Hi, police search teams, harbour authorities and water utilities keep asking us for a tethered underwater inspection drone that they can send down before a diver, or instead of one. They look at dam faces, intakes and quay walls, and now they also want to sweep silt for metal. They buy by tender, so every figure we write must survive an acceptance test, and damaged units must be easy to repair years later. Count on 1,500 a year, in the middle of the market: price is scored, but so is performance.

It has to work at 150 m in fresh or salt water, sealed to IP68, with sand about. It should hold still facing a current of 1 m/s with 20 m of tether lying across the flow, move in every direction, and keep any attitude while it films in 4K by its own light. I want half an hour at full continuous thrust on a charge. One person launches it, so stay under 8 kg with the detector on. Without the detector, its mount and the tether plug it must lie in a case of 550 x 320 x 200 mm.

The tether is the 4 mm one from our reels, with one data pair. People will haul the drone in by it, so allow 200 N, aft or upward. The detector is a diver's hand-held model: a 32 mm handle, straight for 64 mm, and a 140 mm coil on a stem. The same mount should take other tools up to 1 kg. If power fails I'd like the drone to float up. The battery gets changed on a wet quay in gloves, without tools. It mustn't work loose, and a pack that is out must have no live contacts. A dead thruster has to be changed without opening anything that must stay dry.

---

**What the brief turns into**

- 150 m of water is 15 bar from outside.
- A 1 m/s current on about 0.05 m² of front gives ½ × 1000 × 0.05 × 1² = 25 N. Tether across the flow adds ½ × 1000 × 1.2 × 0.004 = 2.4 N per metre, so 48 N for 20 m. Surge needs 73 N.
- The tether anchor takes 200 N. One handle may have to lift the whole drone, 65 N.

**Moving and staying put**

1. *Eight canted thrusters.* Four level and two upright thrusters would be cheaper, but they leave one rotation uncontrolled, and the brief wants any attitude. With one thruster at each corner, canted 29° sideways and 39° up or down, all eight help in every motion. Their shares are 0.68 along, 0.38 across and 0.63 up. At 16 N each that makes 87 N surge, 48 N sway and 81 N heave. From the propellers' positions, roll gets 9 N m, pitch 11 and yaw 16.

2. *Flooded motors.* A dry motor needs a shaft seal that rubs at 15 bar. An encapsulated stator needs none.
   - At 450 rpm/V the motor gives 0.021 N m per ampere: 4.2 A for the rated 0.09 N m and 7.1 A for the 0.15 N m peak. The plugs carry 10 A.
   - Pushing 16 N through the 20 cm² between hub and duct takes at least 23 W. The shaft has about 32 W (0.09 N m at 3,400 rpm). That asks for a good duct, so thrust is the first thing to test, also in a current; if it falls short, the motor must grow.
   - Two 683 bearings with hardened rings and ceramic balls carry the rotor. One of them takes the whole thrust, 27 N at the peak, against a static rating of 130 N.
   - Sand coarser than 0.1 mm is kept out by an acetal ring with 0.1 mm a side round the rotor, whose bell has no other opening.

**Two dry cabins in one line**

3. *The battery has its own hull.* A single hull would be opened on the quay at every change. Two 120 mm hulls side by side would leave 80 mm of the case's width for all thrusters. So the battery cabin stands behind the main cabin, on one axis.

4. *Aluminium hull, 120 mm outside.* Twenty-four 18650 cells, six in series and four in parallel, hold 24 × 3.6 V × 3.5 Ah = 302 Wh and fit a 115 mm bore in two tiers. They hang 10 mm under the axis to right the drone.
   - Between its lands the can's wall is 2 mm: hoop stress 1.5 × 60 / 2 = 45 MPa. As a plain tube 243 mm long it buckles at about 33 bar.
   - Polycarbonate would need nearly 8 mm for the same, and would trap the motor drivers' heat.
   - Each hull joint has two O-rings, 112 x 2. They pass the screw holes in a relieved bore before a cone squeezes them.

**A cage that can be carried, hauled and taken apart**

5. *Two end mouldings on bars.* A full-length moulded shell needs a large tool and buries the hull. Instead a front shell and a rear bracket in PC-ABS carry the thrusters, and four 6 mm rails and four 8 mm side rods join them.
   - Each rod carries a two-part grip. With free ends the rod sees (65 / 2) N × 152 mm / 46 mm³ = 107 MPa, under half of 6061-T6's yield.

6. *Tether anchor on the rear bracket.* Its T-bar hooks round the tether at both ends, so the plug is not pulled. At the cored neck, 200 N × 12 mm / 122 mm³ gives about 20 MPa. Two ribs lead an aft pull into the collar.

**Changing the battery in gloves**

7. *Two sprung pins, then a plate.* A large screwed ring can jam with sand. The pack slides in from the stern, and a 30° ramp on its nose lifts it into place and pushes back two 4 mm pins, which drop into a groove. A quarter turn parks them open. A latched plate across the tail holds the pack if the pins are left open.

8. *The joint floods.* Plug and socket each have their own seals, and a hole drains the skirt. The pack's output closes only when a last-mate pilot contact finds the drone's coding resistor.

**Seeing, and carrying the detector**

9. *Flat window, 50 x 5 mm.* A dome keeps the lens's angle but costs more and scratches. Over the 38 mm opening the glass sees 1.21 × 1.5 × (19 / 5)² = 26 MPa. Two lights stand 70 mm either side of the lens.

10. *Detector on two side bars.* The bars clamp across the port rods, and an arm and cradle reach under the hull. The handle lies in a rubber saddle under three ties. A 1 kg tool bends the 31 x 4 mm arm most at its two screw holes: 10 N × 74 mm / 59 mm³ = 13 MPa. A second arm carries a rubber foot.

**Leads that come off**

11. Ten leads, eight for thrusters and two for lights, end in potted plugs. Each is held by two screws over a socket bonded into the hull, so the cabin stays shut when one comes out. Rear leads snap sideways into the grips; the side bars close over the two port ones.

**Making 1,500 a year**

- Hull parts, motor bases, rotor caps, yokes and light pods: turned, then drilled and milled where needed. Aluminium is hard anodised.
- Mouldings, grips, ducts, propellers, latch and cell holders: injection moulded, so the deep ones have draft. Ducts and propellers come in two hands.
- Rails: cut and drilled bar. Side rods: bent, with two milled flats for the grips.
- Heat plate, camera carrier and cell strips: laser cut. Arms and cradle: laser cut and bent.
- Bought: motor sets, bearings, cells, camera, plugs, sockets, lock plungers, relief valve, glass, O-rings.

**Order of assembly**

1. Fit sockets, sensor and lock pins to the connector section; stack heat plate, boards and camera on pillars.
2. Close the front cup, pump the cabin down through its test port and see that it holds.
3. Build each thruster and test it with its lead and plug.
4. Slide the rails through the hull's lugs and set the cone-point screws in their dimples.
5. Add the stern with four thrusters, the side rods with grips, then the bow with four thrusters and the lights.
6. Screw in the ten plugs, then snap in and tie the leads.
7. Build the battery, pump it down through its relief valve, slide it in, and fit plate and latch.
8. Clamp on bars and detector; hitch and plug the tether.

To change a thruster, unplug that end's leads and free them from their ties and clips, undo the eight screws that hold its moulding to the rails and side rods, draw the moulding off and take out the thruster's three ear screws. At the stern the battery comes out first.

**Check against the brief**

The model below doesn't yet have the changes named here: it still has the T-bar anchor and plugs that must be mated dry, and it has no bail, no foam float and no magnet-worked switch for the pilot contact.

- *150 m, IP68:* met by calculation for can (45 of 240 MPa, buckling at 33 bar) and window (26 of toughened glass's 120 MPa). The flat bulkheads with their ports still need their sum, and every cabin a pressure test.
- *1 m/s, facing it:* 87 N against 73 N along the axis, but missed when level: the tether pulls 90 mm above the axis, and 48 N × 0.09 m = 4.3 N m takes 39% of the pitch on top of 84% of the surge. Before release the model below needs a rigid bail, hinged at both sides of the stern near the axis, that takes the 200 N and swings clear of battery and ducts, where a cord could be drawn into the propellers; the drone's hold is then to be tested. Broadside, 48 N is not enough.
- *Any attitude:* met in still water; the detector's 0.5 N m is small beside 9 to 16 N m.
- *4K by its own light:* the camera delivers 4K; light to be tested, as is live video over the tether's one pair. Flat glass narrows the 152° lens to about 94° in water.
- *Half an hour:* 302 Wh / 540 W = 34 min nominal. Cells give less at this current, and their monitor cuts them off at 60 °C: if a test in the closed can yields under 270 Wh, the pack needs more cells or cooling.
- *8 kg:* met, 6.65 kg; bail, float and new plugs have 1.35 kg left.
- *Case:* met, about 494 x 273 x 172 mm; bail and float must still lie in the case with it, which has 56 x 47 x 28 mm to spare.
- *200 N on the tether:* about 20 MPa at the present anchor's neck; the bail and its hinges still need their own sum, and a pull test.
- *Tools to 1 kg:* met at the arm (13 MPa against 5052-H32's yield of 193), for tools with the detector's 32 mm handle. The coil stands in the lower half of the picture, and how the metal hull disturbs it is to be tested.
- *Floats without power:* met bare (6.1 litres, 5.7 kg). Missed with the detector: with its mount it weighs 5 N in water against 4 N of lift, which leaves the drone about 1 N heavy; the tether recovers it. A rigid foam float over the hull, on the upper rails and out of the thrusters' jets, must carry those 5 N and the bail's weight before release, at some cost in drag and weight; the trim is then to be checked. A heavier tool needs more foam.
- *Battery:* no tools, two independent holds, dead power contacts: met. Knobs and pull ring are to be tried in gloves, and the plug proved for wet mating or replaced. No live contacts at all on a pack that is out: missed, as the pilot contact passes only 16 µA, but it is live. Does the buyer accept that, or must a switch worked by a magnet cut it off while the pack is out? For such a switch, its place, whether it closes surely through the pack's wall, and what the magnet does to the compass have to be worked out.
- *Thruster change:* met for both cabins, which stay shut; missed at the plugs, whose open contacts must be kept dry. Plugs and sockets that may be mated wet must replace them before release; they cost more and may need larger seats, and whether they clear rails and grips and still lie in the case is to be checked. But the whole end moulding has to come off, and at the stern both side bars must be loosened for the port leads.
- *Sand:* the 0.1 mm gap passes silt and needs a fresh-water run after each dive. If a trial in silty salt water wears or rusts the steel bearings, all-ceramic ones must replace them.
- *Repair years later:* units come off by screws; spares of the bought motors, plugs and camera must still be secured.
- *Price:* not costed, which must be done before any tender.

design.py (build123d, millimetres) builds the pieces and their assembly, and ends with product, the parts list, where each made piece names the folder of its shop programs. Its other words: bodies: what moves as one, the first standing still; joins: how the copies of a body hold; joints: a tree, each at 0 in the pose drawn; after: joints that move first; holds_by: the pair that keeps a setting, or hand, or load; lifted: off the floor for this move; stops: copies that meet at the end of a range; followers: pushed along until they touch; order: each copy with the way it comes from, and how far; show: about six seconds of the product at work; comes_out: pulls right out; limbs: a latch, tab or flap that bends as part of its piece; yearly: how many are made in a year; spec: the ratings, loads, sizes and flows of such a product; turn: leaves its place by turning; drives: what moves each axis; tools: tool points with their payload; balances: it walks, flies, swims or balances; harnesses: wires and cables with their ends, holds and runs, cut to length. Part 1 of 4:

FILE: design.py
"""Tethered underwater inspection vehicle with eight canted thrusters, two side bars and a metal detector."""
import math
from functools import cache

from build123d import *


# Sizes count from the middle of the frame: x aft, y to starboard, z up. LIFT stands that frame on the floor, stern toward -y.
AXIS_HEIGHT = 126  # the hull's axis above the floor
SIDES = (-1, 1)
CORNERS = [(sy, sz) for sy in SIDES for sz in (1, -1)]
STATIONS = [(sx, sy, sz) for sx in SIDES for sy, sz in CORNERS]
DRAFT = 1
UP = (Align.CENTER, Align.CENTER, Align.MIN)
DOWN = (Align.CENTER, Align.CENTER, Align.MAX)

# Cage
RAIL_D, RAIL_Y, RAIL_Z, RAIL_END = 6, 26, 61.5, 178
RAIL_HOLE_D, RAIL_HOLE_PITCH, RAIL_HOLES, RAIL_TAP = 2.5, 42, 7, 9
LEAD_IN, DIMPLE_D, DIMPLE_DRILL = 0.5, 2.8, 1.5  # the ends of rails and rods, and the seat of a lug screw's point
ROD_D, ROD_Y, ROD_END_Y, ROD_Z = 8, 102, 126.5, 44
ROD_KNEE, ROD_ANKLE, ROD_END, ROD_BEND_R, ROD_SCREW_X = 130, 160, 191, 16, 187.5
LEAD_D, LEAD_Z, LEAD_TIE_X = 4.6, 23, 122  # thruster lead, where it runs through the grips, and where it is tied to its rod

# Grips
GRIP_L, GRIP_T, GRIP_WALL = 142, 21, 2
GRIP_TOP, GRIP_BELLY, GRIP_HORN, HORN_L = 18, -14, -26, 15  # from the rod's axis
GRIP_SCREWS = [(x, -8.7) for x in (-60, 0, 60)]  # all three pass beside the rod
ROD_FLATS, KEY_T, KEY_PITCH, KEYS = 6.8, 1.2, 15, 8  # ribs in the grip sit on two shallow flats of the rod, against turning and sliding
ROD_FLAT_L, ROD_RUNOUT_R = (KEYS - 1) * KEY_PITCH + KEY_T, 1
CLIP_THROAT, CLIP_W, CLIP_L = 4, 10, 13  # the lead snaps into each horn from the inner face, past a lip of the outer half

# End mouldings. A quarter of each skin, from the side round to the top:
# the eye's x and angle, the crown point, the depth of the brow, the rim point.
SHELL_WALL = 2.5
FRONT_EYE_R, REAR_EYE_R, NOSE_LAND = 30, 52, 222
FRONT_NET = (
    (222.5, 0, (220, 77, 0), 18, (199, 112, 0)),
    (222.5, 6, (220, 78, 9), 18, (198, 117, 10)),
    (222.5, 12, (219, 82, 16), 19, (195, 127, 22)),
    (222.5, 18, (217, 89, 22), 21, (189, 133, 37)),
    (222.5, 24, (215, 90, 30), 23, (181, 133, 53)),
    (222.5, 30, (211, 82, 39), 25, (170, 125, 70)),
    (222.5, 36, (205, 72, 46), 32, (162, 108, 81)),
    (222.5, 42, (201, 63, 46), 37, (160, 89, 82)),
    (222.5, 47, (203, 54, 41), 33, (164, 70, 77)),
    (222.5, 52, (209, 42, 37), 26, (171, 54, 66)),
    (222.5, 57, (213, 31, 39), 24, (177, 43, 58)),
    (222.5, 65, (216, 21, 43), 25, (179, 31, 57)),
    (222.5, 77, (218, 11, 46), 26, (179, 16, 62)),
    (222.5, 90, (218, 0, 48), 26, (179, 0, 64)),
)
REAR_NET = (
    (233, 0, (226, 82, 0), 16, (204, 113, 0)),
    (233, 6, (225, 83, 8), 16, (203, 118, 10)),
    (233, 12, (222, 87, 15), 16, (199, 128, 23)),
    (233, 18, (218, 92, 23), 19, (192, 133, 38)),
    (232, 24, (215, 89, 33), 20, (182, 133, 54)),
    (229, 30, (213, 82, 44), 23, (171, 125, 70)),
    (224, 36, (208, 75, 53), 28, (163, 108, 81)),
    (215, 42, (199, 68, 60), 33, (160, 89, 82)),
    (206, 47, (196, 58, 57), 29, (162, 70, 77)),
    (198, 52, (194, 46, 52), 20, (169, 54, 66)),
    (193, 57, (190, 36, 51), 11, (176, 42, 59)),
    (189, 65, (187, 26, 55), 7, (179, 30, 62)),
    (187, 77, (186, 14, 59), 6, (179, 16, 67)),
    (187, 90, (186, 0, 61), 6, (179, 0, 69)),
)
BROW_R, BROW_X, BROW_BACK, BROW_W = 70.5, 186, 179.3, 92  # the arched flanges that take the rails
RAIL_SEAT_X, RAIL_BOSS_D, RAIL_BOSS_X = 183.5, 9, 175
SOCKET_D, SOCKET_X, SIDE_SEAT_Y = 13, 181, 132.5
STAR_TIP, STAR_ARM, STAR_ROUND = 95, (108.5, 9), 0.7
RIB_T, RIB_H = 1.4, 3
GUARD_RIBS, GUARD_RIB_END = ((5, 0.8), (6, 0.84), (7, 0.87)), 0.97  # under each guard: the row of the net, and where along it the rib starts and ends
COLLAR_BORE_R, COLLAR_FROM, COLLAR_TO, COLLAR_DRAFT = 60.4, 179, 232, 0.75
COLLAR_BAY = 50  # its flanks are cut back so wide for the inner ears
DECK_EDGE = [(15, 184), (28, 185), (37, 188), (41.5, 195), (48, 210), (52, 218.5), (55.5, 223.5), (60, 227.5), (66, 230), (66, 240)]  # y, x: where the skin meets the collar
GATE_W, GATE_X = 39, 207  # the collar's notch for the pressure plate
ANCHOR_TOP, ANCHOR_W, ANCHOR_X, ANCHOR_T, ANCHOR_NECK, ANCHOR_BAR = 90, 28, 180, 9.6, 12, 6
ANCHOR_HOOK, ANCHOR_EYE, ANCHOR_GAP = 2.8, 5.5, 3.4  # each end of the bar hooks round the tether
ANCHOR_CORES = ((0, 76, 23, 5), (0, 67.5, 14, 7.2), (10.4, 64.8, 7.6, 4.2), (15.5, 63.6, 6.4, 2.6), (19.7, 62.4, 5.6, 2.6))  # y, z, height and width, from behind
BUTTRESS_Y, BUTTRESS_T, BUTTRESS_TOP = 6.8, 2.6, 68.3  # two ribs lead the tether's pull aft into the collar
HOOK_X, HOOK_Z, HOOK_W, HOOK_HOLE_D = 212, -69.5, 45, 3  # the pressure plate hooks round two pins
HOOK_R, HOOK_MOUTH, HOOK_SLANT, HOOK_ROOM = 4.2, 3.1, 40, 9  # the mouth leans aft, so the plate comes off only when it is tilted clear of the battery

# Thrusters, each along its own z from the outer mouth inward
MOUTH = (200, 78, 55.5)
CANT_SIDE, CANT_UP = 29, 39
DUCT_L, DUCT_R, DUCT_BORE_R, DUCT_BELLY, OPENING_R = 45, 31.4, 28.8, 20, 32.6
HUB_R, HUB_TIP, HUB_END, MOTOR_SEAT = 13.6, -10, 10, 4
LEAD_EXIT = 7.4
EARS = ((168, 112, 70), (171, 47.5, 53.5), (188, 62, 15.4))  # faces of the three bosses that a duct is screwed to
EAR_FORMS = ((225, 4.4, 7), (-20, 4.4, 5.5), (31, 3, 10))  # each ear's bearing toward the duct, its radius round the screw, and its half width at EAR_L
EAR_L, EAR_T, EAR_BOSS_D, EAR_PILOT = 18, 3, 6, 2.35
GUSSET_T, GUSSET_FROM, GUSSET_H = 1.8, 2.6, 12  # on the long outer ear
BRACE_T, BRACE_L, BRACES = 1.3, 34, ((125, 17), (195, 11))  # the bearing and the foot of two webs on the bow's tall inner bosses
MOTOR_SCREWS_R, PROP_SCREWS_R = 7.2, 8.2
BEARING_Z, BEARING_SEAT_R = (7, 26), 6.99 / 2  # two sealed 683, 3 x 7 x 3, each pressed into N7 by its outer ring
SHAFT_D = 2.995  # g5: it slides through both inner rings by hand, and the rotor is locked on it over a 0.03 feeler
POST_D, STATOR_D, STATOR_Z, STATOR_L = 9, 18.6, 14.5, 14.5
YOKE_D, YOKE_BORE, YOKE_Z, YOKE_L, YOKE_PRESS = 24.8, 22.8, 13.5, 19, 0.04  # pressed on its cap, so that it runs true in the wear ring
ROTOR_FACE, SET_SCREW_Z, SHAFT_END = 34, 37, 40
PROP_R, PROP_PITCH, PROP_MID, PROP_SKIRT, PROP_TIP, BLADES = 28, 62, 29, 18, 48, 3
BLADE_ROWS = ((11, 11, 2.2), (17, 14, 2), (23, 17, 1.7), (29, 19, 1.4))  # radius, chord, thickness

# Main cabin
HULL_R, SEAL_R, GROOVE_R, GROOVE_W = 60, 57.5, 55.95, 2.65  # grooves for O-rings 112 x 2
SPIGOT_R, SPIGOT_L, GROOVES, RIM_SCREW = SEAL_R - 0.05, 20, (11, 16), 4.5  # from the joint
BAND_R, BAND_L, SEAL_LEAD = 58.1, 7, 2  # the O-rings pass the screw holes untouched, and a cone behind these squeezes them
JOINT_X, SECTION_L, CABIN_R, SHELL_R = -99, 85, 50.5, 58  # the bores where the wall is tapped, and where it only bears the water
BULKHEAD, BULKHEAD_T, WEB_R, WEB_T, SKIRT_R, SKIRT_LEAD = 59, 9, 38, 5.5, 54, 1.5
WET_FACE, PLUG_THREAD, TEST_PORT = BULKHEAD + BULKHEAD_T, 16, (0, 25)  # the cabin is pumped down through the M4 test port
DRAIN_D, DRAIN_Z = 3, WET_FACE + 2  # the flooded battery joint empties through the bottom of the skirt
FLAT_R, PORT_FLAT_W, ENTRY_FLAT_W, FLAT_END, FLAT_CORNER = 57.5, 31, 22, 64, 10
LUG_D, LUG_L = 12, 7
PORTS = (17, 52)  # card port or sensor, then tether or accessory socket, from the joint
ENTRIES, ENTRY_D, ENTRY_SCREW, ENTRY_H = (20, 48), 8.5, 9.5, 14
ENTRY_SEAL, ENTRY_SPIGOT, ENTRY_DEPTH = 2.2, 4.6, 11  # under the flat: a plug's O-ring and face, and the back of its socket
LOCK_Z, LOCK_FLAT_R = SECTION_L - 6.5, 59.5
DOME_FROM, NECK_R, NECK_FROM, NECK_TO = 61, 33, 112, 120.5  # forward from the joint
WINDOW_D, WINDOW_T, BEZEL_L, GASKET_T = 50, 5, 12, 0.5
STACK_R, STACK_ANGLE, STANDOFFS = 43, 22.5, (85, 25, 20)
BOARD_R, BOARD_T, BOARD_FLAT, PACK_BOARD_R = 50, 1.6, 44, 51
CARRIER_R, CARRIER_T, CAMERA_PITCH = 47.5, 1.5, 28
SINK_R, SINK_T, SINK_WAIST, SINK_BAY, SINK_NOTCH = 56.5, 2, 42, 66, 22  # the heat plate, and its cut-outs for the motor plugs and the looms
GAP_PAD, GAP_PAD_Y = (64, 12, 4.5), 14  # squeezed to 4

# Lights, cooled by the water and lit only in it
LAMP_X, LAMP_Y, LAMP_R, LAMP_SHOULDER, LAMP_L = -214, 70.5, 14, 13, 25
LAMP_FLOOR, LAMP_SCREW, LAMP_CLAMP_T, LAMP_THREAD, GLAND_THREAD, GLAND_H = 11, 18.5, 1.5, 26, 6, 9

# Battery cabin
BATTERY_X = JOINT_X + SECTION_L
CAN_X, CAN_L, TAIL_L, TAIL_BOSS, KEEPER_D, KEEPER_T = BATTERY_X + 3, 243, 28, 4, 18, 2
RAMP, RAMP_ANGLE = 4, 30  # the nose climbs from the rails into the skirt, and lifts the lock pins
WELL_R, WELL, HEAD_WALL, HEAD_BORE_R, FLANGE_T = 46, 3, 6, 43, 2.5
SOCKET_THREAD, SOCKET_L, VALVE_THREAD, VALVE_PORT = 30, 16, 10, (0, -32)
END_LAND, MIDDLE_LAND = 27, (74, 88)  # from each end of the can: where its bore carries the cell holders
GUIDE_W, GUIDE_TOP, GUIDE_NOSE_R, GUIDE_SINK, GUIDE_SINK_D = 10, 65, 5.1, 2.6, 6.5
CELL_D, CELL_L, CELL_PITCH, CELL_ROWS, CELL_COLUMNS = 18.4, 65, 20, 3, 4  # 6S4P in two tiers
CELL_DROP = 10  # the cells hang under the axis, and so right the vehicle
HEAD_GAP, BOARD_GAP, TIER_GAP, HOLDER_GAP, HOLDER_T, STRIP_T, PROBE_D = 40, 40, 14, 60, 2.4, 0.3, 3
CELL_POCKET, LIP_TOP, LIP_W = 2.6, 4, 3.6  # from a holder's inner face: the lips of two holders shut in the longest cell, 65.2
STRIP_W, RUNG_W, STRIP_PLAY = 12, 8, 0.6  # the strips lie sunk between the lips
CELL_CAP_D, CELL_RING_T, COVER_SIZE, COVER_CORNER, COVER_T, COVER_WINDOW = 8, 0.25, (80, 61), 10, 0.5, (28, 9)
PACK_POSTS = [(sy * 14, sz * 44.5) for sy, sz in CORNERS]
PLATE_W, PLATE_T, PLATE_TOP, TONGUE_W = 36, 3, 65.5, 10
LATCH_X, LATCH_T, LATCH_POST_Y, LATCH_POST_Z, LATCH_TRAVEL, LATCH_PLAY = 194, 4, 19, 77, 8, 0.3
LATCH_WEB_Z, LATCH_ENDS = 65.8, (-37, 34)  # the foot of the posts' webs; the latch's ends along y, the thumb's first

# Electrics. Plugs stand on the boards as seen from the nose; nets are in the order of the pins.
PACK_VOLTS, PACK_AMPS, MOTOR_AMPS, LIGHT_AMPS, PHASES = 25.2, 30, 4.2, 1.4, "UVW"
POLE, PACK_PAD, BALANCE_PLUG, PROBE_PLUG = 4, (39, CELL_PITCH), (-31, -21), (-17, -19.5)  # the battery plug's leads lie POLE off its axis
PILOT_PLUG, PILOT_LEAD = (10, 17), 6  # on the protection board, and over the axis of the battery's plug and socket
PROBE_NETS = ["CELL0", "TS1", "VC5X", "TS2"]
MOTOR_PLUGS = [(-sy * (24 if sx < 0 else 8), sz * 28.5) for sx, sy, sz in STATIONS]
SUPPLY_PLUG, FEED_PLUG, RIBBON_PLUG = (-27, 0), (21.5, 0), (0, -27)
RIBBON = [*[f"{line}{n}" for n in (3, 4, 7, 8) for line in ("PWM", "SEL")], "MISO", "GND", "SCK", "MOSI", *[f"{line}{n}" for n in (5, 6, 1, 2) for line in ("PWM", "SEL")]]
CONTROL_PLUGS = {
    "Feed": ("J2", "XH", (38, -9), ["GND", "GND", "VSYS", "VSYS"]),
    "Tether": ("J3", "XH", (9.5, 38), ["LINE_A", "LINE_B", None, "GND", "CHARGE"]),
    "Accessory": ("J4", "PH", (-18, -38), ["VACC", "GND", "BUS_A", "BUS_B"]),
    "Sensor": ("J5", "GH", (-38, -6), ["+3V3", "SCL", "SDA", "GND"]),
    "Card": ("J6", "GH", (-6, 38), ["+5V", "USB_DM", "USB_DP", None, "GND"]),
    "Light 1": ("J7", "PH", (38, 4), ["LED1A", "LED1K"]),
    "Light 2": ("J8", "PH", (-38, 4), ["LED2A", "LED2K"]),
    "Camera": ("J9", "GH", (-2, 28), ["+5V", "GND", "ETH_TXP", "ETH_TXN", "ETH_RXP", "ETH_RXN", "USB_DM", "USB_DP", "CAM_TX", "CAM_RX"]),
    "Pilot": ("J10", "GH", (-38, 13), ["PILOT", None]),
}

# Side bars and tool
BAR_W, BAR_T, BAR_TOP, BAR_FOOT, BAR_GAP, BAR_EDGE, BAR_HOLE_SINK = 31, 12, 58, -62, 1, 1, 4.6
BAR_X, BAR_SCREW_Z, BAR_EYE_D, BAR_GRID, CLAMP_T, CLAMP_H = 87, 30, 15, (12, 30), 10, 104
ARM_T, ARM_BEND_R, ARM_DROP, ARM_KNEES, ARM_END = 4, 5, 8, (-92, -60), -18  # the knees and the end, along y
TOOL_Y, TOOL_BOLTS = -35, (-44, -26)
CRADLE_W, CRADLE_KNEE, CRADLE_RUN = 32, -103, (42, 101)  # the knee along x, the tongue along the handle
SADDLE_W, SADDLE_WEB, SADDLE_RUN = 31, 2, (46, 100)
HANDLE_D, HANDLE_TAIL, HANDLE_RISE, TIES = 32, (-80, -116), 13, (50, 73, 96)
STEM_L, COIL_D, COIL_BORE, COIL_T, COIL_TILT = 249, 140, 108, 14, 30
FOOT_D, FOOT_H, STRAP_X = 30, 45, -28


def along(origin, way):
    """A place whose z points that way."""
    return Location(Plane(origin, z_dir=way))


def aft(x, y=0, z=0):
    return Location(Plane((x, y, z), x_dir=(0, 1, 0), z_dir=(1, 0, 0)))


def fore(x, y=0, z=0):
    return Location(Plane((x, y, z), x_dir=(0, -1, 0), z_dir=(-1, 0, 0)))


def polar(r, angle):
    return r * math.cos(math.radians(angle)), r * math.sin(math.radians(angle))


def radial(r, angle, z):
    """A place on a round piece: its z points outward, its x along the piece's axis."""
    return Location(Plane((*polar(r, angle), z), x_dir=(0, 0, 1), z_dir=(*polar(1, angle), 0)))


def outline(points, plane=Plane.XY):
    """A face through the points. A third number is the radius of the arc that ends there, positive anticlockwise."""
    with BuildSketch(mode=Mode.PRIVATE) as sketch:
        with BuildLine():
            for a, b in zip(points, [*points[1:], points[0]]):
                if len(b) == 3:
                    RadiusArc(a[:2], b[:2], -b[2])
                else:
                    Line(a[:2], b)
        make_face()
    face = sketch.sketch.face()
    return plane * (face if face.normal_at().Z > 0 else -face)


def turned(profile):
    """A profile of (r, z) revolved about z."""
    with BuildPart(mode=Mode.PRIVATE) as part:
        revolve(outline(profile, Plane.XZ), Axis.Z)
    return part.part


def tube(d, bore, z0, z1):
    return turned([(bore / 2, z0), (d / 2, z0), (d / 2, z1), (bore / 2, z1)])


def peg(origin, way, d, length, draft=DRAFT):
    """A round boss or core pin, d across at its origin, that widens by its draft."""
    return Solid.make_cone(d / 2, d / 2 + length * math.tan(math.radians(draft)), length, Plane(origin, z_dir=way))


def both_sides(half):
    return [*half, *[(-u, v) for u, v in reversed(half) if u]]


def thruster_plane(sx, sy, sz):
    """A thruster's own frame: z from the outer mouth inward, x along the strut that carries the lead."""
    level, up = polar(1, CANT_UP)
    ahead, side = polar(level, CANT_SIDE)
    axis, inward = Vector(-sx * ahead, sy * side, -sz * up), Vector(-sx, 0, 0)
    return Plane((sx * MOUTH[0], sy * MOUTH[1], sz * MOUTH[2]), x_dir=inward - axis * inward.dot(axis), z_dir=axis)


# ---------------------------------------------------------------- end mouldings

def all_round(quarter):
    half = quarter + [Vector(p.X, -p.Y, p.Z) for p in quarter[-2::-1]]
    return half + [Vector(p.X, p.Y, -p.Z) for p in half[-2:0:-1]]


def ring(points):
    return Wire([Edge.make_spline(points, periodic=True, parameters=list(range(len(points) + 1)))])


def skin_points(sx, t, depth=0):
    """A ring of points on the front (sx = -1) or rear skin, t from 0 at the eye to 1 at the rim, depth under the outside."""
    net, eye_r = (REAR_NET, REAR_EYE_R) if sx > 0 else (FRONT_NET, FRONT_EYE_R)
    eye = all_round([Vector(sx * row[0], *polar(eye_r, row[1])) for row in net])
    crown = all_round([Vector(sx * row[2][0], *row[2][1:]) for row in net])
    rise = all_round([Vector(sx * row[3], 0, 0) for row in net])
    rim = all_round([Vector(sx * row[4][0], *row[4][1:]) for row in net])
    onward = lambda points: [b - a for a, b in zip(points[-1:] + points[:-1], points[1:] + points[:1])]
    brow = [p + up + Vector(0, -w.Z, w.Y).normalized() * 0.07 * up.length for p, up, w in zip(rim, rise, onward(rim))]
    s, rows = 1 - t, list(zip(eye, crown, brow, rim))
    points = [a * s ** 3 + b * 3 * s * s * t + c * 3 * s * t * t + d * t ** 3 for a, b, c, d in rows]
    outward = [(b - a) * s * s + (c - b) * 2 * s * t + (d - c) * t * t for a, b, c, d in rows]
    return [p - u.cross(w).normalized() * sx * depth for p, u, w in zip(points, outward, onward(points))]


def skin_rings(sx, depth, end=1):
    return [ring(skin_points(sx, end * k / 8, depth)) for k in range(9)]


def sewn(*faces):
    return Solid(Shell([f for some in faces for f in some.faces()])).fix()


@cache
def skin(sx):
    outer, inner = skin_rings(sx, 0), skin_rings(sx, SHELL_WALL)
    lands = [Shell.make_loft([outer[k], inner[k]], ruled=True) for k in (0, -1)]
    return sewn(Shell.make_loft(outer), Shell.make_loft(inner), *lands)


@cache
def under_skin(sx, depth):
    """All that lies deeper than depth under a skin, as far as the grips."""
    rings = skin_rings(sx, depth, 1.03)
    eye, floor = (ring([Vector(sx * x, p.Y, p.Z) for p in skin_points(sx, t, depth)]) for x, t in ((240, 0), (100, 1.03)))
    walls = [Shell.make_loft(pair, ruled=True) for pair in ([eye, rings[0]], [rings[-1], floor])]
    return sewn(Shell.make_loft(rings), *walls, Face(eye), Face(floor))


def frame_bosses(sx):
    """Sockets for the side rods and bosses for the ducts' ears, cored down to the skin."""
    way = (sx, 0, 0)
    boss = lambda at, d, bore, length: peg(at, way, d, length, 0.6) - peg(at, way, bore, length, -0.6)
    sockets = [boss((sx * SOCKET_X, sy * ROD_END_Y, sz * ROD_Z), SOCKET_D, ROD_D - 0.6, 30) for sy, sz in CORNERS]
    posts = [boss((sx * x, sy * y, sz * z), EAR_BOSS_D, EAR_PILOT, 40) for x, y, z in EARS[:2] for sy, sz in CORNERS]
    return Compound(sockets + posts + [inner_boss(sx, sy, sz) for sy, sz in CORNERS]) & under_skin(sx, 0.6)


def inner_boss(sx, sy, sz):
    """The boss beside the hull: in the stern it grows out of the collar, in the bow two webs brace it."""
    x, y, z = EARS[2]
    with BuildPart(mode=Mode.PRIVATE) as boss:
        add(peg((sx * x, sy * y, sz * z), (sx, 0, 0), EAR_BOSS_D, 45, 0.6))
        for bearing, foot in BRACES * (sx < 0):
            to_y, to_z = polar(1, bearing)
            top = Plane((sx * (x + 1), sy * y, sz * z), x_dir=(0, sy * to_y, sz * to_z), z_dir=(sx, 0, 0))
            web = lambda reach, t, depth: outline([(0, -t / 2), (reach, -t / 2), (reach, t / 2), (0, t / 2)], top.offset(depth))
            loft([web(EAR_BOSS_D / 2 + 0.6, BRACE_T, 0), web(foot, BRACE_T + 0.8, BRACE_L)])
    return boss.part.solid()


def inner_pilots(sx):
    x, y, z = EARS[2]
    return [peg((sx * (x - 1), sy * y, sz * z), (sx, 0, 0), EAR_PILOT, 16, -0.6) for sy, sz in CORNERS]


def guard_ribs(sx):
    with BuildPart(mode=Mode.PRIVATE) as ribs:
        for row, start in GUARD_RIBS:
            root = [skin_points(sx, t, SHELL_WALL / 2)[row] for t in (start - 0.04, (start + GUARD_RIB_END) / 2, GUARD_RIB_END)]
            run = root[-1] - root[0]
            plane = Plane(root[-1], x_dir=(sx, 0, 0), z_dir=(0, -sx * run.Z, sx * run.Y))
            toe, *back = [tuple(plane.to_local_coords(p))[:2] for p in (skin_points(sx, start, SHELL_WALL - 0.3)[row], *root)]
            extrude(outline([toe, *back, (RIB_H, toe[1] + 0.3)], plane), RIB_T / 2, both=True)
        mirror(about=Plane.XZ)
        mirror(about=Plane.XY)
    return ribs.part


def duct_openings(sx):
    return [thruster_plane(sx, sy, sz) * Solid.make_cylinder(OPENING_R, 64, Plane.XY.offset(-18)) for sy, sz in CORNERS]


def side_screw_ways(sx):
    """Spot face and hole of each side screw."""
    way = turned([(0, -3), (2.15, -3), (2.2, 0), (4, 0), (4.6, 30), (0, 30)])
    return [along((sx * ROD_SCREW_X, sy * SIDE_SEAT_Y, sz * ROD_Z), (0, sy, 0)) * way for sy, sz in CORNERS]


def frame_holes(sx):
    """Seats of rods and rails."""
    rail = turned([(0, -8), (3.2, -8), (3.05, 0), (1.7, 0), (1.7, RAIL_SEAT_X - RAIL_END), (3.05, RAIL_SEAT_X - RAIL_END), (3.3, 18), (0, 18)])
    holes = [along((sx * RAIL_END, sy * RAIL_Y, sz * RAIL_Z), (sx, 0, 0)) * rail for sy, sz in CORNERS]
    return holes + [peg((sx * ROD_END, sy * ROD_END_Y, sz * ROD_Z), (-sx, 0, 0), ROD_D + 0.3, 22, 0.6) for sy, sz in CORNERS]


def make_front_shell():
    with BuildPart() as brows:
        add(fore(0) * turned([(58, BROW_BACK), (BROW_R, BROW_BACK), (BROW_R - 0.2, BROW_X - 1), (BROW_R - 1.2, BROW_X, 1.05), (58, BROW_X)]))
        Box(600, BROW_W, 200, mode=Mode.INTERSECT)
        with BuildSketch(Plane(fore(0.3 - BROW_BACK))):  # cored from behind
            add(outline([(-20, 62.2), (20, 62.2, -65.3), (20, 65.5), (-20, 65.5, 68.5)]))
            with Locations((-33, 59.2), (33, 59.2)):
                Circle(1.5)
            mirror(about=Plane.XZ)
        extrude(amount=4.5, taper=DRAFT, mode=Mode.SUBTRACT)
        add(under_skin(-1, 1.8), mode=Mode.SUBTRACT)
        add([peg((-RAIL_BOSS_X, sy * RAIL_Y, sz * RAIL_Z), (-1, 0, 0), RAIL_BOSS_D, 9) for sy, sz in CORNERS])
    with BuildPart() as ribs:
        with BuildSketch(Plane.YZ.offset(-230)):
            with PolarLocations(46, 5, 54, 72, endpoint=True):
                Rectangle(15, RIB_T)
            mirror(about=Plane.XZ)
            RegularPolygon(38 + RIB_T, 20)
            RegularPolygon(38, 20, mode=Mode.SUBTRACT)
        extrude(amount=40)
        add(Pos(RIB_H + 0.7, 0, 0) * under_skin(-1, 1.8), mode=Mode.SUBTRACT)
        for sy in SIDES:  # seats of the lights
            add(aft(LAMP_X, sy * LAMP_Y) * turned([(0, -9), (16.2, -9), (16, 3), (LAMP_R + 0.2, 3), (LAMP_R + 0.1, 0), (0, 0)]))
            for side in SIDES:
                add(peg((LAMP_X + LAMP_SHOULDER, sy * LAMP_Y + side * LAMP_SCREW, 0), (-1, 0, 0), 5.6, 22, 0.6))
        add(under_skin(-1, 0.6), mode=Mode.INTERSECT)
    arm_y, arm_z = STAR_ARM
    star = [(STAR_TIP, -0.6), (arm_y - 1.2, -arm_z, -14), (arm_y, 0.3 - arm_z), (arm_y, arm_z - 0.3, -24), (arm_y - 1.2, arm_z), (STAR_TIP, 0.6, -14)]
    with BuildPart() as holes:
        add([peg((-226, 0, 0), (1, 0, 0), 2 * NECK_R + 0.2, 14), peg((-NOSE_LAND, 0, 0), (-1, 0, 0), 80, 4), *frame_holes(-1), *side_screw_ways(-1), *inner_pilots(-1)])
        for sy in SIDES:
            add(fore(LAMP_X, sy * LAMP_Y) * turned([(0, -1), (12, -1), (12, 1), (14.4, 9), (0, 9)]))
            add([peg((LAMP_X, sy * LAMP_Y + side * LAMP_SCREW, 0), (1, 0, 0), 1.5, LAMP_SHOULDER + 1, 0.6) for side in SIDES])
            with BuildSketch(Plane((-225, 0, 0), x_dir=(0, sy, 0), z_dir=(1, 0, 0))):
                add(outline(star))
                offset(amount=STAR_ROUND)
            extrude(amount=30)
    with BuildPart() as shell:
        add([skin(-1), frame_bosses(-1), guard_ribs(-1), brows.part, ribs.part])
        add([*duct_openings(-1), holes.part], mode=Mode.SUBTRACT)
    return shell.part


HOOK_PIN = along((HOOK_X, -HOOK_W / 2, HOOK_Z), (0, 1, 0))


def tether_anchor():
    neck, end, under = ANCHOR_NECK / 2, ANCHOR_W / 2, ANCHOR_TOP - ANCHOR_BAR
    leg, tip, sill = end - ANCHOR_HOOK, neck + ANCHOR_GAP, under - ANCHOR_EYE
    hook = [(neck, under - 2), (neck + 2, under, -2), (leg - 1, under), (leg, under - 1, -1), (leg, sill + 1), (leg - 1, sill, -1), (tip, sill), (tip, sill - ANCHOR_HOOK),
            (end - 3, sill - ANCHOR_HOOK), (end, sill - ANCHOR_HOOK + 3, 3), (end, ANCHOR_TOP - 5), (end - 5, ANCHOR_TOP, 5)]
    with BuildPart(mode=Mode.PRIVATE) as anchor:
        with BuildSketch(Plane.YZ.offset(ANCHOR_X)) as front:
            add(outline([(0, 58.5), (RAIL_Y, 58.5), (RAIL_Y, 65.7), (10, 71), (neck, 76), *hook, (0, ANCHOR_TOP)]))
            fillet([v for v in front.vertices() if abs(v.X - neck) < 0.01 and v.Y < sill], 5)
            mirror(about=Plane.YZ)
        extrude(amount=ANCHOR_T, taper=DRAFT)
        with BuildSketch(Plane(fore(ANCHOR_X + ANCHOR_T))):
            for y, z, height, width in ANCHOR_CORES:
                with Locations(*both_sides([(y, z)])):
                    SlotOverall(height, width, rotation=90)
        extrude(amount=ANCHOR_T - 3, taper=DRAFT, mode=Mode.SUBTRACT)
        with BuildSketch(Plane.YZ.offset(ANCHOR_X + ANCHOR_T - 1)):
            with Locations(*[(sy * BUTTRESS_Y, BUTTRESS_TOP) for sy in SIDES]):
                Rectangle(BUTTRESS_T, 9, align=(Align.CENTER, Align.MAX))
        extrude(amount=GATE_X - ANCHOR_X - ANCHOR_T, taper=0.6)
    return anchor.part


def guide_way(wider=0):
    return peg((COLLAR_TO + 1, 0, -HULL_R), (-1, 0, 0), GUIDE_W + 0.7 + wider, 95, COLLAR_DRAFT)


def make_rear_bracket():
    length = COLLAR_TO - COLLAR_FROM
    with BuildPart() as deck:  # the collar where it shows, drafted the other way
        add(peg((COLLAR_TO, 0, 0), (-1, 0, 0), 126.4, length - 1, COLLAR_DRAFT))
        extrude(outline([(x, y) for y, x in both_sides(DECK_EDGE)]), 80, both=True, mode=Mode.INTERSECT)
    with BuildPart() as collar:
        add(peg((COLLAR_FROM + 0.5, 0, 0), (1, 0, 0), 125.2, length - 1, COLLAR_DRAFT))
        with BuildSketch(Plane(fore(EARS[2][0] + 0.5))):
            Rectangle(3 * HULL_R, COLLAR_BAY)
        extrude(amount=12, taper=-10, mode=Mode.SUBTRACT)
        r = RAIL_BOSS_D / 2 + 0.15
        add([aft(RAIL_BOSS_X, sy * RAIL_Y, sz * RAIL_Z) * turned([(0, 0), (r, 0), (r + 0.1, 5.4), (r, 13), (0, 13)]) for sy, sz in CORNERS])
        add(tether_anchor())
        for sy in SIDES:  # posts of the latch, each on a web
            y, top = sy * LATCH_POST_Y, LATCH_X + LATCH_T + LATCH_PLAY
            add(aft(0, y, LATCH_POST_Z) * turned([(0, ANCHOR_X + 0.3), (3.8, ANCHOR_X + 0.3), (3.6, LATCH_X), (2.5, LATCH_X), (2.45, top), (0, top)]))
            extrude(outline([(y - 1.3, LATCH_WEB_Z), (y + 1.3, LATCH_WEB_Z), (y + 1.3, LATCH_POST_Z - 2.6), (y - 1.3, LATCH_POST_Z - 2.6)], Plane.YZ.offset(ANCHOR_X + 0.4)), LATCH_X - ANCHOR_X - 0.4, taper=0.6)
            add(peg((LATCH_X - 3, y, LATCH_POST_Z), (1, 0, 0), 1.65, 12, 0.6), mode=Mode.SUBTRACT)
            add(peg((LATCH_X - 5, y, LATCH_POST_Z), (-1, 0, 0), 3.4, 17), mode=Mode.SUBTRACT)
        add(peg((ANCHOR_X, 0, -HULL_R), (1, 0, 0), GUIDE_W + 7, HOOK_X - HOOK_ROOM - ANCHOR_X, -0.6))  # the guide's tunnel
        for sy in SIDES:  # cheeks of the pressure plate's hook
            inner, outer = sy * (PLATE_W / 2 - 0.1), sy * (HOOK_W / 2 - 0.4)
            cheek = [(inner, -55), (outer, -55), (outer, HOOK_Z - HOOK_R + 2), (outer - 2 * sy, HOOK_Z - HOOK_R, -2 * sy), (inner, HOOK_Z - HOOK_R)]
            extrude(outline(cheek, Plane.YZ.offset(ANCHOR_X)), HOOK_X + 5 - ANCHOR_X, taper=0.6)
        bridge = both_sides([(HOOK_W / 2 - 2, HOOK_Z - 4), (HOOK_W / 2 - 2, HOOK_Z - 1.4), (1.5, HOOK_Z - 1.4), (1.5, -GUIDE_TOP - 2)])
        extrude(outline(bridge, Plane.YZ.offset(ANCHOR_X + 0.4)), HOOK_X - HOOK_ROOM - ANCHOR_X - 0.8, taper=0.6)
    with BuildPart() as holes:
        add([peg((COLLAR_TO + 4, 0, 0), (-1, 0, 0), 2 * COLLAR_BORE_R, length + 12, COLLAR_DRAFT), *frame_holes(1), *side_screw_ways(1), *inner_pilots(1)])
        add(guide_way())
        extrude(outline(both_sides([(GATE_W / 2, 52), (GATE_W / 2, 66)]), Plane(fore(COLLAR_TO + 1))), COLLAR_TO + 1 - GATE_X, taper=DRAFT)
        add(HOOK_PIN * tube(HOOK_HOLE_D, 0, -1, HOOK_W + 1))
    with BuildPart() as bracket:
        add([skin(1), frame_bosses(1), guard_ribs(1)])
        add(duct_openings(1), mode=Mode.SUBTRACT)
        add([collar.part, deck.part])
        add(holes.part, mode=Mode.SUBTRACT)
    return bracket.part


# ---------------------------------------------------------------- cage

def make_rail():
    with BuildPart() as rail:
        Cylinder(RAIL_D / 2, 2 * RAIL_END, rotation=(0, 90, 0))
        chamfer(rail.edges().filter_by(GeomType.CIRCLE), LEAD_IN)
        with GridLocations(RAIL_HOLE_PITCH, 1, RAIL_HOLES, 1):
            Hole(RAIL_HOLE_D / 2)
        with Locations((LUG_X, 0, RAIL_D / 2)):  # the lug screw's point sets the hull's place in the cage
            CounterSinkHole(DIMPLE_DRILL / 2, DIMPLE_D / 2, DIMPLE_D / 2, 90)
        with Locations(aft(RAIL_END), fore(-RAIL_END)):
            add(tapped(3, RAIL_TAP), mode=Mode.SUBTRACT)
    return rail.part


PITCH = {2: 0.4, 2.5: 0.45, 3: 0.5, 4: 0.7, 5: 0.8, 6: 1, 8: 1.25}


def drill_depth(d, depth):
    """The full diameter of a tap drill reaches two pitches under the thread."""
    return depth + 2 * PITCH[d]


def tapped(d, depth):
    """A blind tapped hole, down from z = 0."""
    core, floor = (d - PITCH[d]) / 2, drill_depth(d, depth)
    return turned([(0, -floor - 0.6 * core), (core, -floor), (core, -depth), (d / 2, -depth), (d / 2, 0.5), (0, 0.5)])


def make_side_rod():
    crank = ROD_END_Y - ROD_Y
    with BuildPart() as rod:
        with BuildLine() as path:
            FilletPolyline(both_sides([(-ROD_END, crank), (-ROD_ANKLE, crank), (-ROD_KNEE, 0)]), radius=ROD_BEND_R)
        with BuildSketch(Plane(aft(-ROD_END, crank))):
            Circle(ROD_D / 2)
        sweep(path=path.line)
        chamfer([edge for end in (0, -1) for edge in rod.faces().sort_by(Axis.X)[end].edges()], LEAD_IN)
        with Locations(*[along((sx * ROD_SCREW_X, crank, 0), (0, 1, 0)) for sx in SIDES]):
            Cylinder(2, 2 * ROD_D, mode=Mode.SUBTRACT)  # M4
        with BuildSketch(Plane.XZ):
            with Locations(*[(0, side * (ROD_FLATS + ROD_D) / 2) for side in SIDES]):
                RectangleRounded(ROD_FLAT_L + 2 * ROD_RUNOUT_R, ROD_D, ROD_RUNOUT_R)
        extrude(amount=ROD_D, both=True, mode=Mode.SUBTRACT)
    return rod.part


def grip_body(inset, start=0):
    """Half a grip: x along the rod, y toward its back, z from the seam to its face."""
    end, top, belly, horn, face = GRIP_L / 2 - inset, GRIP_TOP - inset, GRIP_BELLY + inset, GRIP_HORN + inset, GRIP_T / 2 - inset
    root = GRIP_L / 2 - HORN_L + 0.6 * inset
    with BuildPart(mode=Mode.PRIVATE) as body:
        with BuildSketch(Plane.XY.offset(start)) as side:
            add(outline(both_sides([(root - 6, belly), (root, horn), (end, horn), (end, top + 8)])))
            fillet(side.vertices().group_by(Axis.Y)[1], 5 + inset)
            fillet(side.vertices().group_by(Axis.Y)[0], 4 - inset)
        extrude(amount=face - start, taper=2)
        fillet(body.edges().group_by(Axis.Z)[-1], 3 - inset)
        back = [(horn - 1, start), (top, start), (top - 0.1, 1), (top - face - 0.6, face + 0.4, face + 0.4), (horn - 1, face + 0.4)]
        extrude(outline(back, Plane.YZ), GRIP_L, both=True, mode=Mode.INTERSECT)
    return body.part


def grip_half():
    with BuildPart(mode=Mode.PRIVATE) as half:
        add(grip_body(0))
        add(grip_body(GRIP_WALL, -1), mode=Mode.SUBTRACT)
        add([peg((x, y, 0), (0, 0, 1), 7.4, GRIP_T / 2 - 1) for x, y in GRIP_SCREWS])
        with BuildSketch():
            with Locations((0, -2.5)), GridLocations(KEY_PITCH, 1, KEYS, 1):
                Rectangle(KEY_T, 20)
        extrude(amount=GRIP_T / 2 - 1.2, taper=-0.6)
        add([rod_seat(), lead_seat()], mode=Mode.SUBTRACT)
    return half.part


def rod_seat():
    with BuildPart(mode=Mode.PRIVATE) as seat:
        Cylinder(ROD_D / 2 + 0.05, 2 * GRIP_L, rotation=(0, 90, 0))
        with Locations(*[(0, side * (ROD_FLATS + ROD_D + 0.06) / 2) for side in SIDES]):
            Box(ROD_FLAT_L + 2, ROD_D, 2 * ROD_D, mode=Mode.SUBTRACT)
    return seat.part


def lead_seat():
    return aft(-GRIP_L, LEAD_Z - ROD_Z) * tube(LEAD_D + 0.2, 0, 0, 2 * GRIP_L)


GRIP_SEAT = 7.5  # where the screw heads bear, from the seam
CLIP_EDGE = GRIP_HORN + GRIP_WALL - 0.1 + CLIP_THROAT  # where the inner half's horns end


def make_grip_outer():
    with BuildPart() as half:
        add(grip_half())
        with BuildSketch():
            with Locations(*[(side * (GRIP_L - HORN_L - 1) / 2, GRIP_HORN + GRIP_WALL / 2) for side in SIDES]):
                SlotOverall(CLIP_W, GRIP_WALL - 0.2)
        extrude(amount=-CLIP_L, taper=0.6)
        add([peg((x, y, GRIP_T / 2 - 1.2), (0, 0, -1), 1.7, 10, 0.5) for x, y in GRIP_SCREWS], mode=Mode.SUBTRACT)
    return half.part


def beyond(edge):
    """The horns' tips, from an edge that leans back toward the grip's face."""
    with BuildPart(mode=Mode.PRIVATE) as tips:
        extrude(outline([(2 * GRIP_HORN, -1), (edge - 0.1, -1), (edge + 1.2, 12), (2 * GRIP_HORN, 12)], Plane.YZ), GRIP_L, both=True)
    return tips.part


def make_grip_inner():
    with BuildPart() as half:
        add(grip_half())
        add(grip_body(GRIP_WALL / 2) & beyond(CLIP_EDGE + GRIP_WALL + 0.3))
        add([beyond(CLIP_EDGE), lead_seat()], mode=Mode.SUBTRACT)
        with Locations(*GRIP_SCREWS):
            add(turned([(0, -1), (1.35, -1), (1.25, GRIP_SEAT), (2.3, GRIP_SEAT), (2.4, GRIP_T / 2 + 1), (0, GRIP_T / 2 + 1)]), mode=Mode.SUBTRACT)
    return half.part


# ---------------------------------------------------------------- thrusters

DUCT_WALL = [(29.6, 0), (30.7, 0), (DUCT_R - 0.12, 9, 90), (DUCT_R, DUCT_BELLY), (DUCT_R - 0.14, 33), (30.7, DUCT_L, 150), (29.6, DUCT_L), (DUCT_BORE_R + 0.27, 37), (DUCT_BORE_R, HUB_END)]
HUB = [(0, HUB_TIP), (1.2, HUB_TIP + 0.4), (HUB_R - 0.15, 4, 19), (HUB_R, HUB_END), (0, HUB_END)]
HUB_ROOM = [(0, HUB_TIP + 2.6), (11, 3.5, 16), (11.15, HUB_END + 1), (0, HUB_END + 1)]
MOTOR_SCREWS = [polar(MOTOR_SCREWS_R, a) for a in (60, 180, 300)]
PROP_SCREWS = [polar(PROP_SCREWS_R, a) for a in (90, 270)]


def ear_planes(hand):
    """The face of each ear that lies on its boss, in the duct's frame: z toward the screw's head, x toward the duct."""
    frame, planes = thruster_plane(-1, hand, 1), []
    for (x, y, z), (turn, *_) in zip(EARS, EAR_FORMS):
        to_y, to_z = polar(1, turn)
        planes.append(Plane(frame.location.inverse() * Plane((-x, hand * y, z), x_dir=(0, hand * to_y, to_z), z_dir=(1, 0, 0)).location))
    return planes


def ear_gusset(plane, side):
    """A rib along one edge of the outer ear, which rises along the duct."""
    _, r, root = EAR_FORMS[0]

    def corner(run, across, up=0):
        middle = side * (r + (root - r) * run / EAR_L - GUSSET_T / 2 - 0.3)
        return plane.from_local_coords((run, middle + across * (GUSSET_T / 2 - 0.03 * up), EAR_T / 2)) + Vector(0, 0, EAR_T / 2 + up)

    a, b = ([corner(GUSSET_FROM, across), corner(EAR_L, across), corner(EAR_L, across, GUSSET_H)] for across in SIDES)
    return sewn(*[Face(Wire.make_polygon(face)) for face in (a, b, *[(a[k], a[k - 1], b[k - 1], b[k]) for k in range(3)])])


def lead_groove():
    with BuildPart(mode=Mode.PRIVATE) as groove:
        extrude(outline([(-2.6, LEAD_EXIT - 0.3), (2.6, LEAD_EXIT - 0.3, 2.61), (2.7, HUB_END + 1), (-2.7, HUB_END + 1)], Plane.YZ.offset(9)), DUCT_BORE_R - 9.4)
    return groove.part


def lead_window(length=10):
    with BuildPart(mode=Mode.PRIVATE) as window:
        with BuildSketch(Plane(aft(DUCT_BORE_R - 0.3, 0, 16.3))):
            SlotOverall(12, 5.4, rotation=90)
        extrude(amount=length)
    return window.part


def duct(hand, drilled=True):
    with BuildPart() as ears:
        for plane, (_, r, root) in zip(ear_planes(hand), EAR_FORMS):
            extrude(outline([(0, r), (-r, 0, r), (0, -r, r), (EAR_L, -root), (EAR_L, root)], plane.offset(EAR_T / 2)), EAR_T / 2 / plane.z_dir.Z, (0, 0, 1), both=True)
        add([ear_gusset(ear_planes(hand)[0], side) for side in SIDES])
        Cylinder(DUCT_R - 1, 3 * DUCT_L, mode=Mode.SUBTRACT)
    with BuildPart() as struts:
        extrude(outline([(-4.2, HUB_END), (-4.1, 6), (-0.8, 1, 6), (0.8, 1), (4.1, 6, 6), (4.2, HUB_END)], Plane.YZ), DUCT_R)
        for angle in (120, 240):
            extrude(outline(both_sides([(0.6, 1), (1.1, HUB_END)]), Plane.YZ.rotated((0, 0, angle))), DUCT_R)
        Cylinder(DUCT_R - 1.3, 3 * DUCT_L, mode=Mode.INTERSECT)
    with BuildPart() as part:
        add(turned(HUB).rotate(Axis.Z, 30))
        add(struts.part)
        add(turned(DUCT_WALL).rotate(Axis.Z, 180))
        add(ears.part)
        add(turned(HUB_ROOM).cut(*[peg((*at, MOTOR_SEAT), (0, 0, -1), 6.6, 14) for at in MOTOR_SCREWS]), mode=Mode.SUBTRACT)
        with Locations(*MOTOR_SCREWS):
            add(turned([(0, HUB_TIP), (2.25, HUB_TIP), (2.1, MOTOR_SEAT - 2), (1.15, MOTOR_SEAT - 2), (1.15, MOTOR_SEAT + 1), (0, MOTOR_SEAT + 1)]), mode=Mode.SUBTRACT)
        add([lead_groove(), lead_window()], mode=Mode.SUBTRACT)
        if drilled:
            with Locations(*ear_planes(hand)):
                Cylinder(1.65, 2 * EAR_T + 0.2, mode=Mode.SUBTRACT)
    return part.part


def make_duct_right():
    return duct(1)


def make_duct_left():
    return duct(-1)


PROP_HUB = [(12.72, PROP_SKIRT), (13.85, PROP_SKIRT), (14, PROP_MID), (13.9, ROTOR_FACE + 2), (2, PROP_TIP, 14), (0, PROP_TIP), (0, PROP_TIP - 2.5), (4.6, PROP_TIP - 4), (4.75, ROTOR_FACE), (12.53, ROTOR_FACE)]


def blade_point(hand, r, along_chord, off_chord):
    """A point of the blade's section at radius r."""
    slope = math.atan2(PROP_PITCH, 2 * math.pi * r)
    return Vector(r, hand * along_chord * math.cos(slope), PROP_MID + along_chord * math.sin(slope) + off_chord / math.cos(slope))


def blade_section(hand, r, chord, thick):
    faces = [[blade_point(hand, r, u * chord / 2, side * (0.3 + (thick / 2 - 0.3) * (1 - u * u))) for u in (-1, -0.5, 0, 0.5, 1)] for side in SIDES]
    back, face = faces[0], faces[1][::-1]
    return Wire([Edge.make_spline(back), Edge.make_line(back[-1], face[0]), Edge.make_spline(face), Edge.make_line(face[-1], back[0])])

def propeller(hand):
    with BuildPart() as blade:
        loft([Face(blade_section(hand, *row)) for row in BLADE_ROWS])
        add(tube(2 * PROP_R, 26.4, PROP_SKIRT, PROP_TIP).rotate(Axis.Z, 180), mode=Mode.INTERSECT)
    with BuildPart() as pockets:  # the spinner is cored out between its two bosses
        add(turned([(6, ROTOR_FACE - 1), (11.8, ROTOR_FACE - 1), (11.7, ROTOR_FACE + 2), (6.15, PROP_TIP - 4.2, 12)]))
        extrude(outline(both_sides([(3.2, ROTOR_FACE - 2), (3.5, PROP_TIP)]), Plane.XZ), 20, both=True, mode=Mode.SUBTRACT)
    with BuildPart() as part:
        add(turned(PROP_HUB).rotate(Axis.Z, 60))
        with PolarLocations(0, BLADES):
            add(blade.part)
        add(pockets.part, mode=Mode.SUBTRACT)
        with Locations(*PROP_SCREWS):
            add(turned([(0, ROTOR_FACE - 1), (1.15, ROTOR_FACE - 1), (1.15, ROTOR_FACE + 2.5), (2.1, ROTOR_FACE + 2.5), (2.25, PROP_TIP), (0, PROP_TIP)]), mode=Mode.SUBTRACT)
    return part.part


def make_propeller_right():
    return propeller(1)


def make_propeller_left():
    return propeller(-1)


MOTOR_BASE = [(3.8, MOTOR_SEAT), (10.5, MOTOR_SEAT), (10.95, MOTOR_SEAT + 0.5), (10.95, HUB_END + 0.1), (12.54, HUB_END + 0.1), (12.54, 12.6), (12.3, 13),
              (5.5, 13), (5.5, STATOR_Z), (POST_D / 2 - 0.02, STATOR_Z), (POST_D / 2 - 0.02, BEARING_Z[1] + 2.7), (POST_D / 2 - 0.3, BEARING_Z[1] + 3),
              (3.8, BEARING_Z[1] + 3), (BEARING_SEAT_R, BEARING_Z[1] + 2.7), (BEARING_SEAT_R, BEARING_Z[1]), (2.9, BEARING_Z[1]), (2.9, BEARING_Z[0] + 3),
              (BEARING_SEAT_R, BEARING_Z[0] + 3), (BEARING_SEAT_R, MOTOR_SEAT + 0.3)]
RIM_KNURL = 1  # the rim's foot is knurled to hold the wear ring, and its turned land centres it
MOTOR_TAP, BOOT_W, BOOT_AT, BOOT_R = 4.6, 6, 8.6, 10.8  # the lead is moulded into a boot on the stator, which drops into a slot of the base


def make_motor_base():
    with BuildPart() as base:
        add(turned(MOTOR_BASE))
        with Locations(*[along((*at, MOTOR_SEAT), (0, 0, -1)) for at in MOTOR_SCREWS]):
            add(tapped(2, MOTOR_TAP), mode=Mode.SUBTRACT)
        with BuildSketch():
            SlotCenterPoint((2 * BOOT_AT, 0), (BOOT_AT, 0), BOOT_W)
        extrude(amount=STATOR_Z, mode=Mode.SUBTRACT)
    return base.part


WEAR_R = YOKE_D / 2 + 0.1  # so narrow a gap keeps sand out, and the bell has no other opening: a run in fresh water rinses it
WEAR_RING = [(WEAR_R + 0.25, HUB_END), (14, HUB_END), (14, PROP_SKIRT - 0.7), (WEAR_R, PROP_SKIRT - 0.7), (WEAR_R, HUB_END + 0.4)]


def make_wear_ring():
    with BuildPart() as sleeve:
        add(turned(WEAR_RING))
    return sleeve.part


def make_stator():
    with BuildPart() as stator:  # nine wound teeth in epoxy
        add(tube(STATOR_D - 2, POST_D, STATOR_Z, STATOR_Z + STATOR_L))
        fillet(stator.edges().filter_by(GeomType.CIRCLE).sort_by(SortBy.RADIUS)[-2:], 1.5)
        with BuildSketch(Plane.XY.offset(STATOR_Z + 1.75)):
            Circle(STATOR_D / 2)
            Circle(STATOR_D / 2 - 2, mode=Mode.SUBTRACT)
            with PolarLocations(STATOR_D / 2, 9):
                Rectangle(3, 1.2, mode=Mode.SUBTRACT)
        extrude(amount=STATOR_L - 3.5)
        for low, rim in ((MOTOR_SEAT + 0.3, BOOT_R), (HUB_END + 0.2, WEAR_R - 0.1)):
            with BuildSketch(Plane.XY.offset(low)):
                SlotCenterPoint((2 * BOOT_AT, 0), (BOOT_AT, 0), BOOT_W - 0.2)
                Circle(rim, mode=Mode.INTERSECT)
            extrude(amount=YOKE_Z - 0.5 - low)
        with Locations((BOOT_AT - 1, 0, HUB_END)):  # the winding's ends
            Cylinder(1.6, STATOR_Z - HUB_END + 3, align=UP)
    return stator.part


def make_magnet_ring():
    with BuildPart() as magnets:  # twelve poles
        with BuildSketch(Plane.XY.offset(STATOR_Z + 1)):
            Circle(YOKE_BORE / 2 - 0.03)
            Circle(STATOR_D / 2 + 0.5, mode=Mode.SUBTRACT)
            with PolarLocations(STATOR_D / 2, 12):
                Rectangle(3, 0.8, mode=Mode.SUBTRACT)
        extrude(amount=STATOR_L - 1)
    return magnets.part


YOKE = [(YOKE_BORE / 2, YOKE_Z), (YOKE_D / 2 - 0.3, YOKE_Z), (YOKE_D / 2, YOKE_Z + 0.3), (YOKE_D / 2, YOKE_Z + YOKE_L), (YOKE_BORE / 2 + 0.2, YOKE_Z + YOKE_L), (YOKE_BORE / 2, YOKE_Z + YOKE_L - 0.2)]
ROTOR_CAP = [(1.5, BEARING_Z[1] + 3), (2.15, BEARING_Z[1] + 3), (2.6, 30), (YOKE_BORE / 2 - 0.2, 30), ((YOKE_BORE + YOKE_PRESS) / 2, 30.4), ((YOKE_BORE + YOKE_PRESS) / 2, YOKE_Z + YOKE_L),
             (YOKE_D / 2, YOKE_Z + YOKE_L), (YOKE_D / 2, ROTOR_FACE - 0.4), (YOKE_D / 2 - 0.4, ROTOR_FACE), (4.4, ROTOR_FACE), (4.4, SHAFT_END - 0.4), (4, SHAFT_END), (1.5, SHAFT_END)]
SHAFT = [(0, BEARING_Z[0] - 1.2), (2.15, BEARING_Z[0] - 1.2), (2.15, BEARING_Z[0]), (SHAFT_D / 2, BEARING_Z[0]), (SHAFT_D / 2, SHAFT_END - 0.4), (1.25, SHAFT_END), (0, SHAFT_END)]


def make_rotor_yoke():
    with BuildPart() as yoke:
        add(turned(YOKE))
    return yoke.part


def make_rotor_cap():
    with BuildPart() as cap:
        add(turned(ROTOR_CAP))
        with Locations(*[(*at, ROTOR_FACE) for at in PROP_SCREWS]):
            Hole(1)  # M2
        with Locations(radial(0, 0, SET_SCREW_Z)):
            Cylinder(1.25, 5, align=UP, mode=Mode.SUBTRACT)  # M2.5
    return cap.part


def make_motor_shaft():
    with BuildPart() as shaft:
        add(turned(SHAFT))
    return shaft.part


# ---------------------------------------------------------------- main cabin

def spigot(z0, way):
    """A sealing spigot with two O-ring grooves, from its shoulder at z0 to its tip."""
    points = [(BAND_R - 0.05, 0), (BAND_R - 0.05, BAND_L - 0.6), (SPIGOT_R, BAND_L)]
    for at in GROOVES:
        points += [(SPIGOT_R, at - GROOVE_W / 2), (GROOVE_R, at - GROOVE_W / 2), (GROOVE_R, at + GROOVE_W / 2), (SPIGOT_R, at + GROOVE_W / 2)]
    return [(r, z0 + way * z) for r, z in points + [(SPIGOT_R, SPIGOT_L - 1), (SPIGOT_R - 0.5, SPIGOT_L)]]


def mouth(z0, way):
    """The bore that takes a spigot, from its rim at z0 to where it seals."""
    return [(r, z0 + way * z) for r, z in ((BAND_R + 0.3, 0), (BAND_R, 0.8), (BAND_R, BAND_L), (SEAL_R, BAND_L + SEAL_LEAD))]


def spigot_bore(z0, way):
    """From a spigot's tip to the band that takes the rim screws."""
    return [(r, z0 + way * z) for r, z in ((CABIN_R + 3.5, SPIGOT_L), (CABIN_R + 3, SPIGOT_L - 0.5), (CABIN_R + 3, RIM_SCREW + 4.5), (CABIN_R, RIM_SCREW + 3))]


def countersunk(length):
    """Hole for an ISO 10642 M3 screw, down from z = 0."""
    return turned([(0, -length), (1.7, -length), (1.7, -1.7), (3.9, 0.5), (0, 0.5)])


DIAGONALS, QUARTERS, RIM_TAP, ENTRY_TAP, STACK_TAP = (45, 135, 225, 315), (0, 90, 180, 270), 5, 4.1, 5.6
LUG_X, LUG_R, LUG_ANGLE = BATTERY_X - LUG_L / 2, math.hypot(RAIL_Y, RAIL_Z), math.degrees(math.atan2(RAIL_Z, RAIL_Y))
STACK = [polar(STACK_R, STACK_ANGLE + a) for a in QUARTERS]  # seen from the nose
ENTRY_SEATS = [(a, z) for z in ENTRIES for a in (135, 225, 45, 315)] + [(180, ENTRIES[0]), (0, ENTRIES[0])]  # eight thrusters, two lights
PORT_SEATS = [(90, PORTS[0], 20), (90, PORTS[1], 12), (270, PORTS[0], 12), (270, PORTS[1], 12)]  # fine threads of pitch 1
CARD_SEAT_D, CARD_SEAT_H, CARD_FLATS = 25, 1.55, 27  # for an O-ring 20 x 2 and a spanner
FLATS = [(a, ENTRY_FLAT_W, 4, FLAT_END) for a in DIAGONALS] + [(a, PORT_FLAT_W, 1, FLAT_END + 2) for a in (90, 270)] + [(a, ENTRY_FLAT_W, 4, 2 * ENTRIES[0] - 4) for a in (0, 180)]


def section_profile(lug_ring=0):
    """With lug_ring, the radius of the collar from which the lugs are milled."""
    rim = [(HULL_R, SECTION_L - LUG_L), (lug_ring, SECTION_L - LUG_L), (lug_ring, SECTION_L)] if lug_ring else [(HULL_R, SECTION_L)]
    web = WET_FACE - WEB_T
    return [*spigot(0, -1)[::-1], (HULL_R - 0.3, 0), (HULL_R, 0.3), *rim, (SKIRT_R + SKIRT_LEAD, SECTION_L), (SKIRT_R, SECTION_L - SKIRT_LEAD), (SKIRT_R, WET_FACE),
            (PLUG_THREAD / 2, WET_FACE), (PLUG_THREAD / 2, web), (WEB_R - 4, web), (WEB_R, BULKHEAD), (CABIN_R - 2, BULKHEAD), (CABIN_R, BULKHEAD - 2, -2), *spigot_bore(0, -1)[::-1]]


def lug_outline():
    with BuildSketch(mode=Mode.PRIVATE) as lugs:
        Circle(HULL_R)
        for angle in (LUG_ANGLE, -LUG_ANGLE):
            SlotCenterToCenter(2 * LUG_R, LUG_D, rotation=angle)
        fillet([v for v in lugs.vertices() if abs(math.hypot(v.X, v.Y) - HULL_R) < 0.01 and abs(v.Y) > 1], 4.5)
    return lugs.sketch.face()
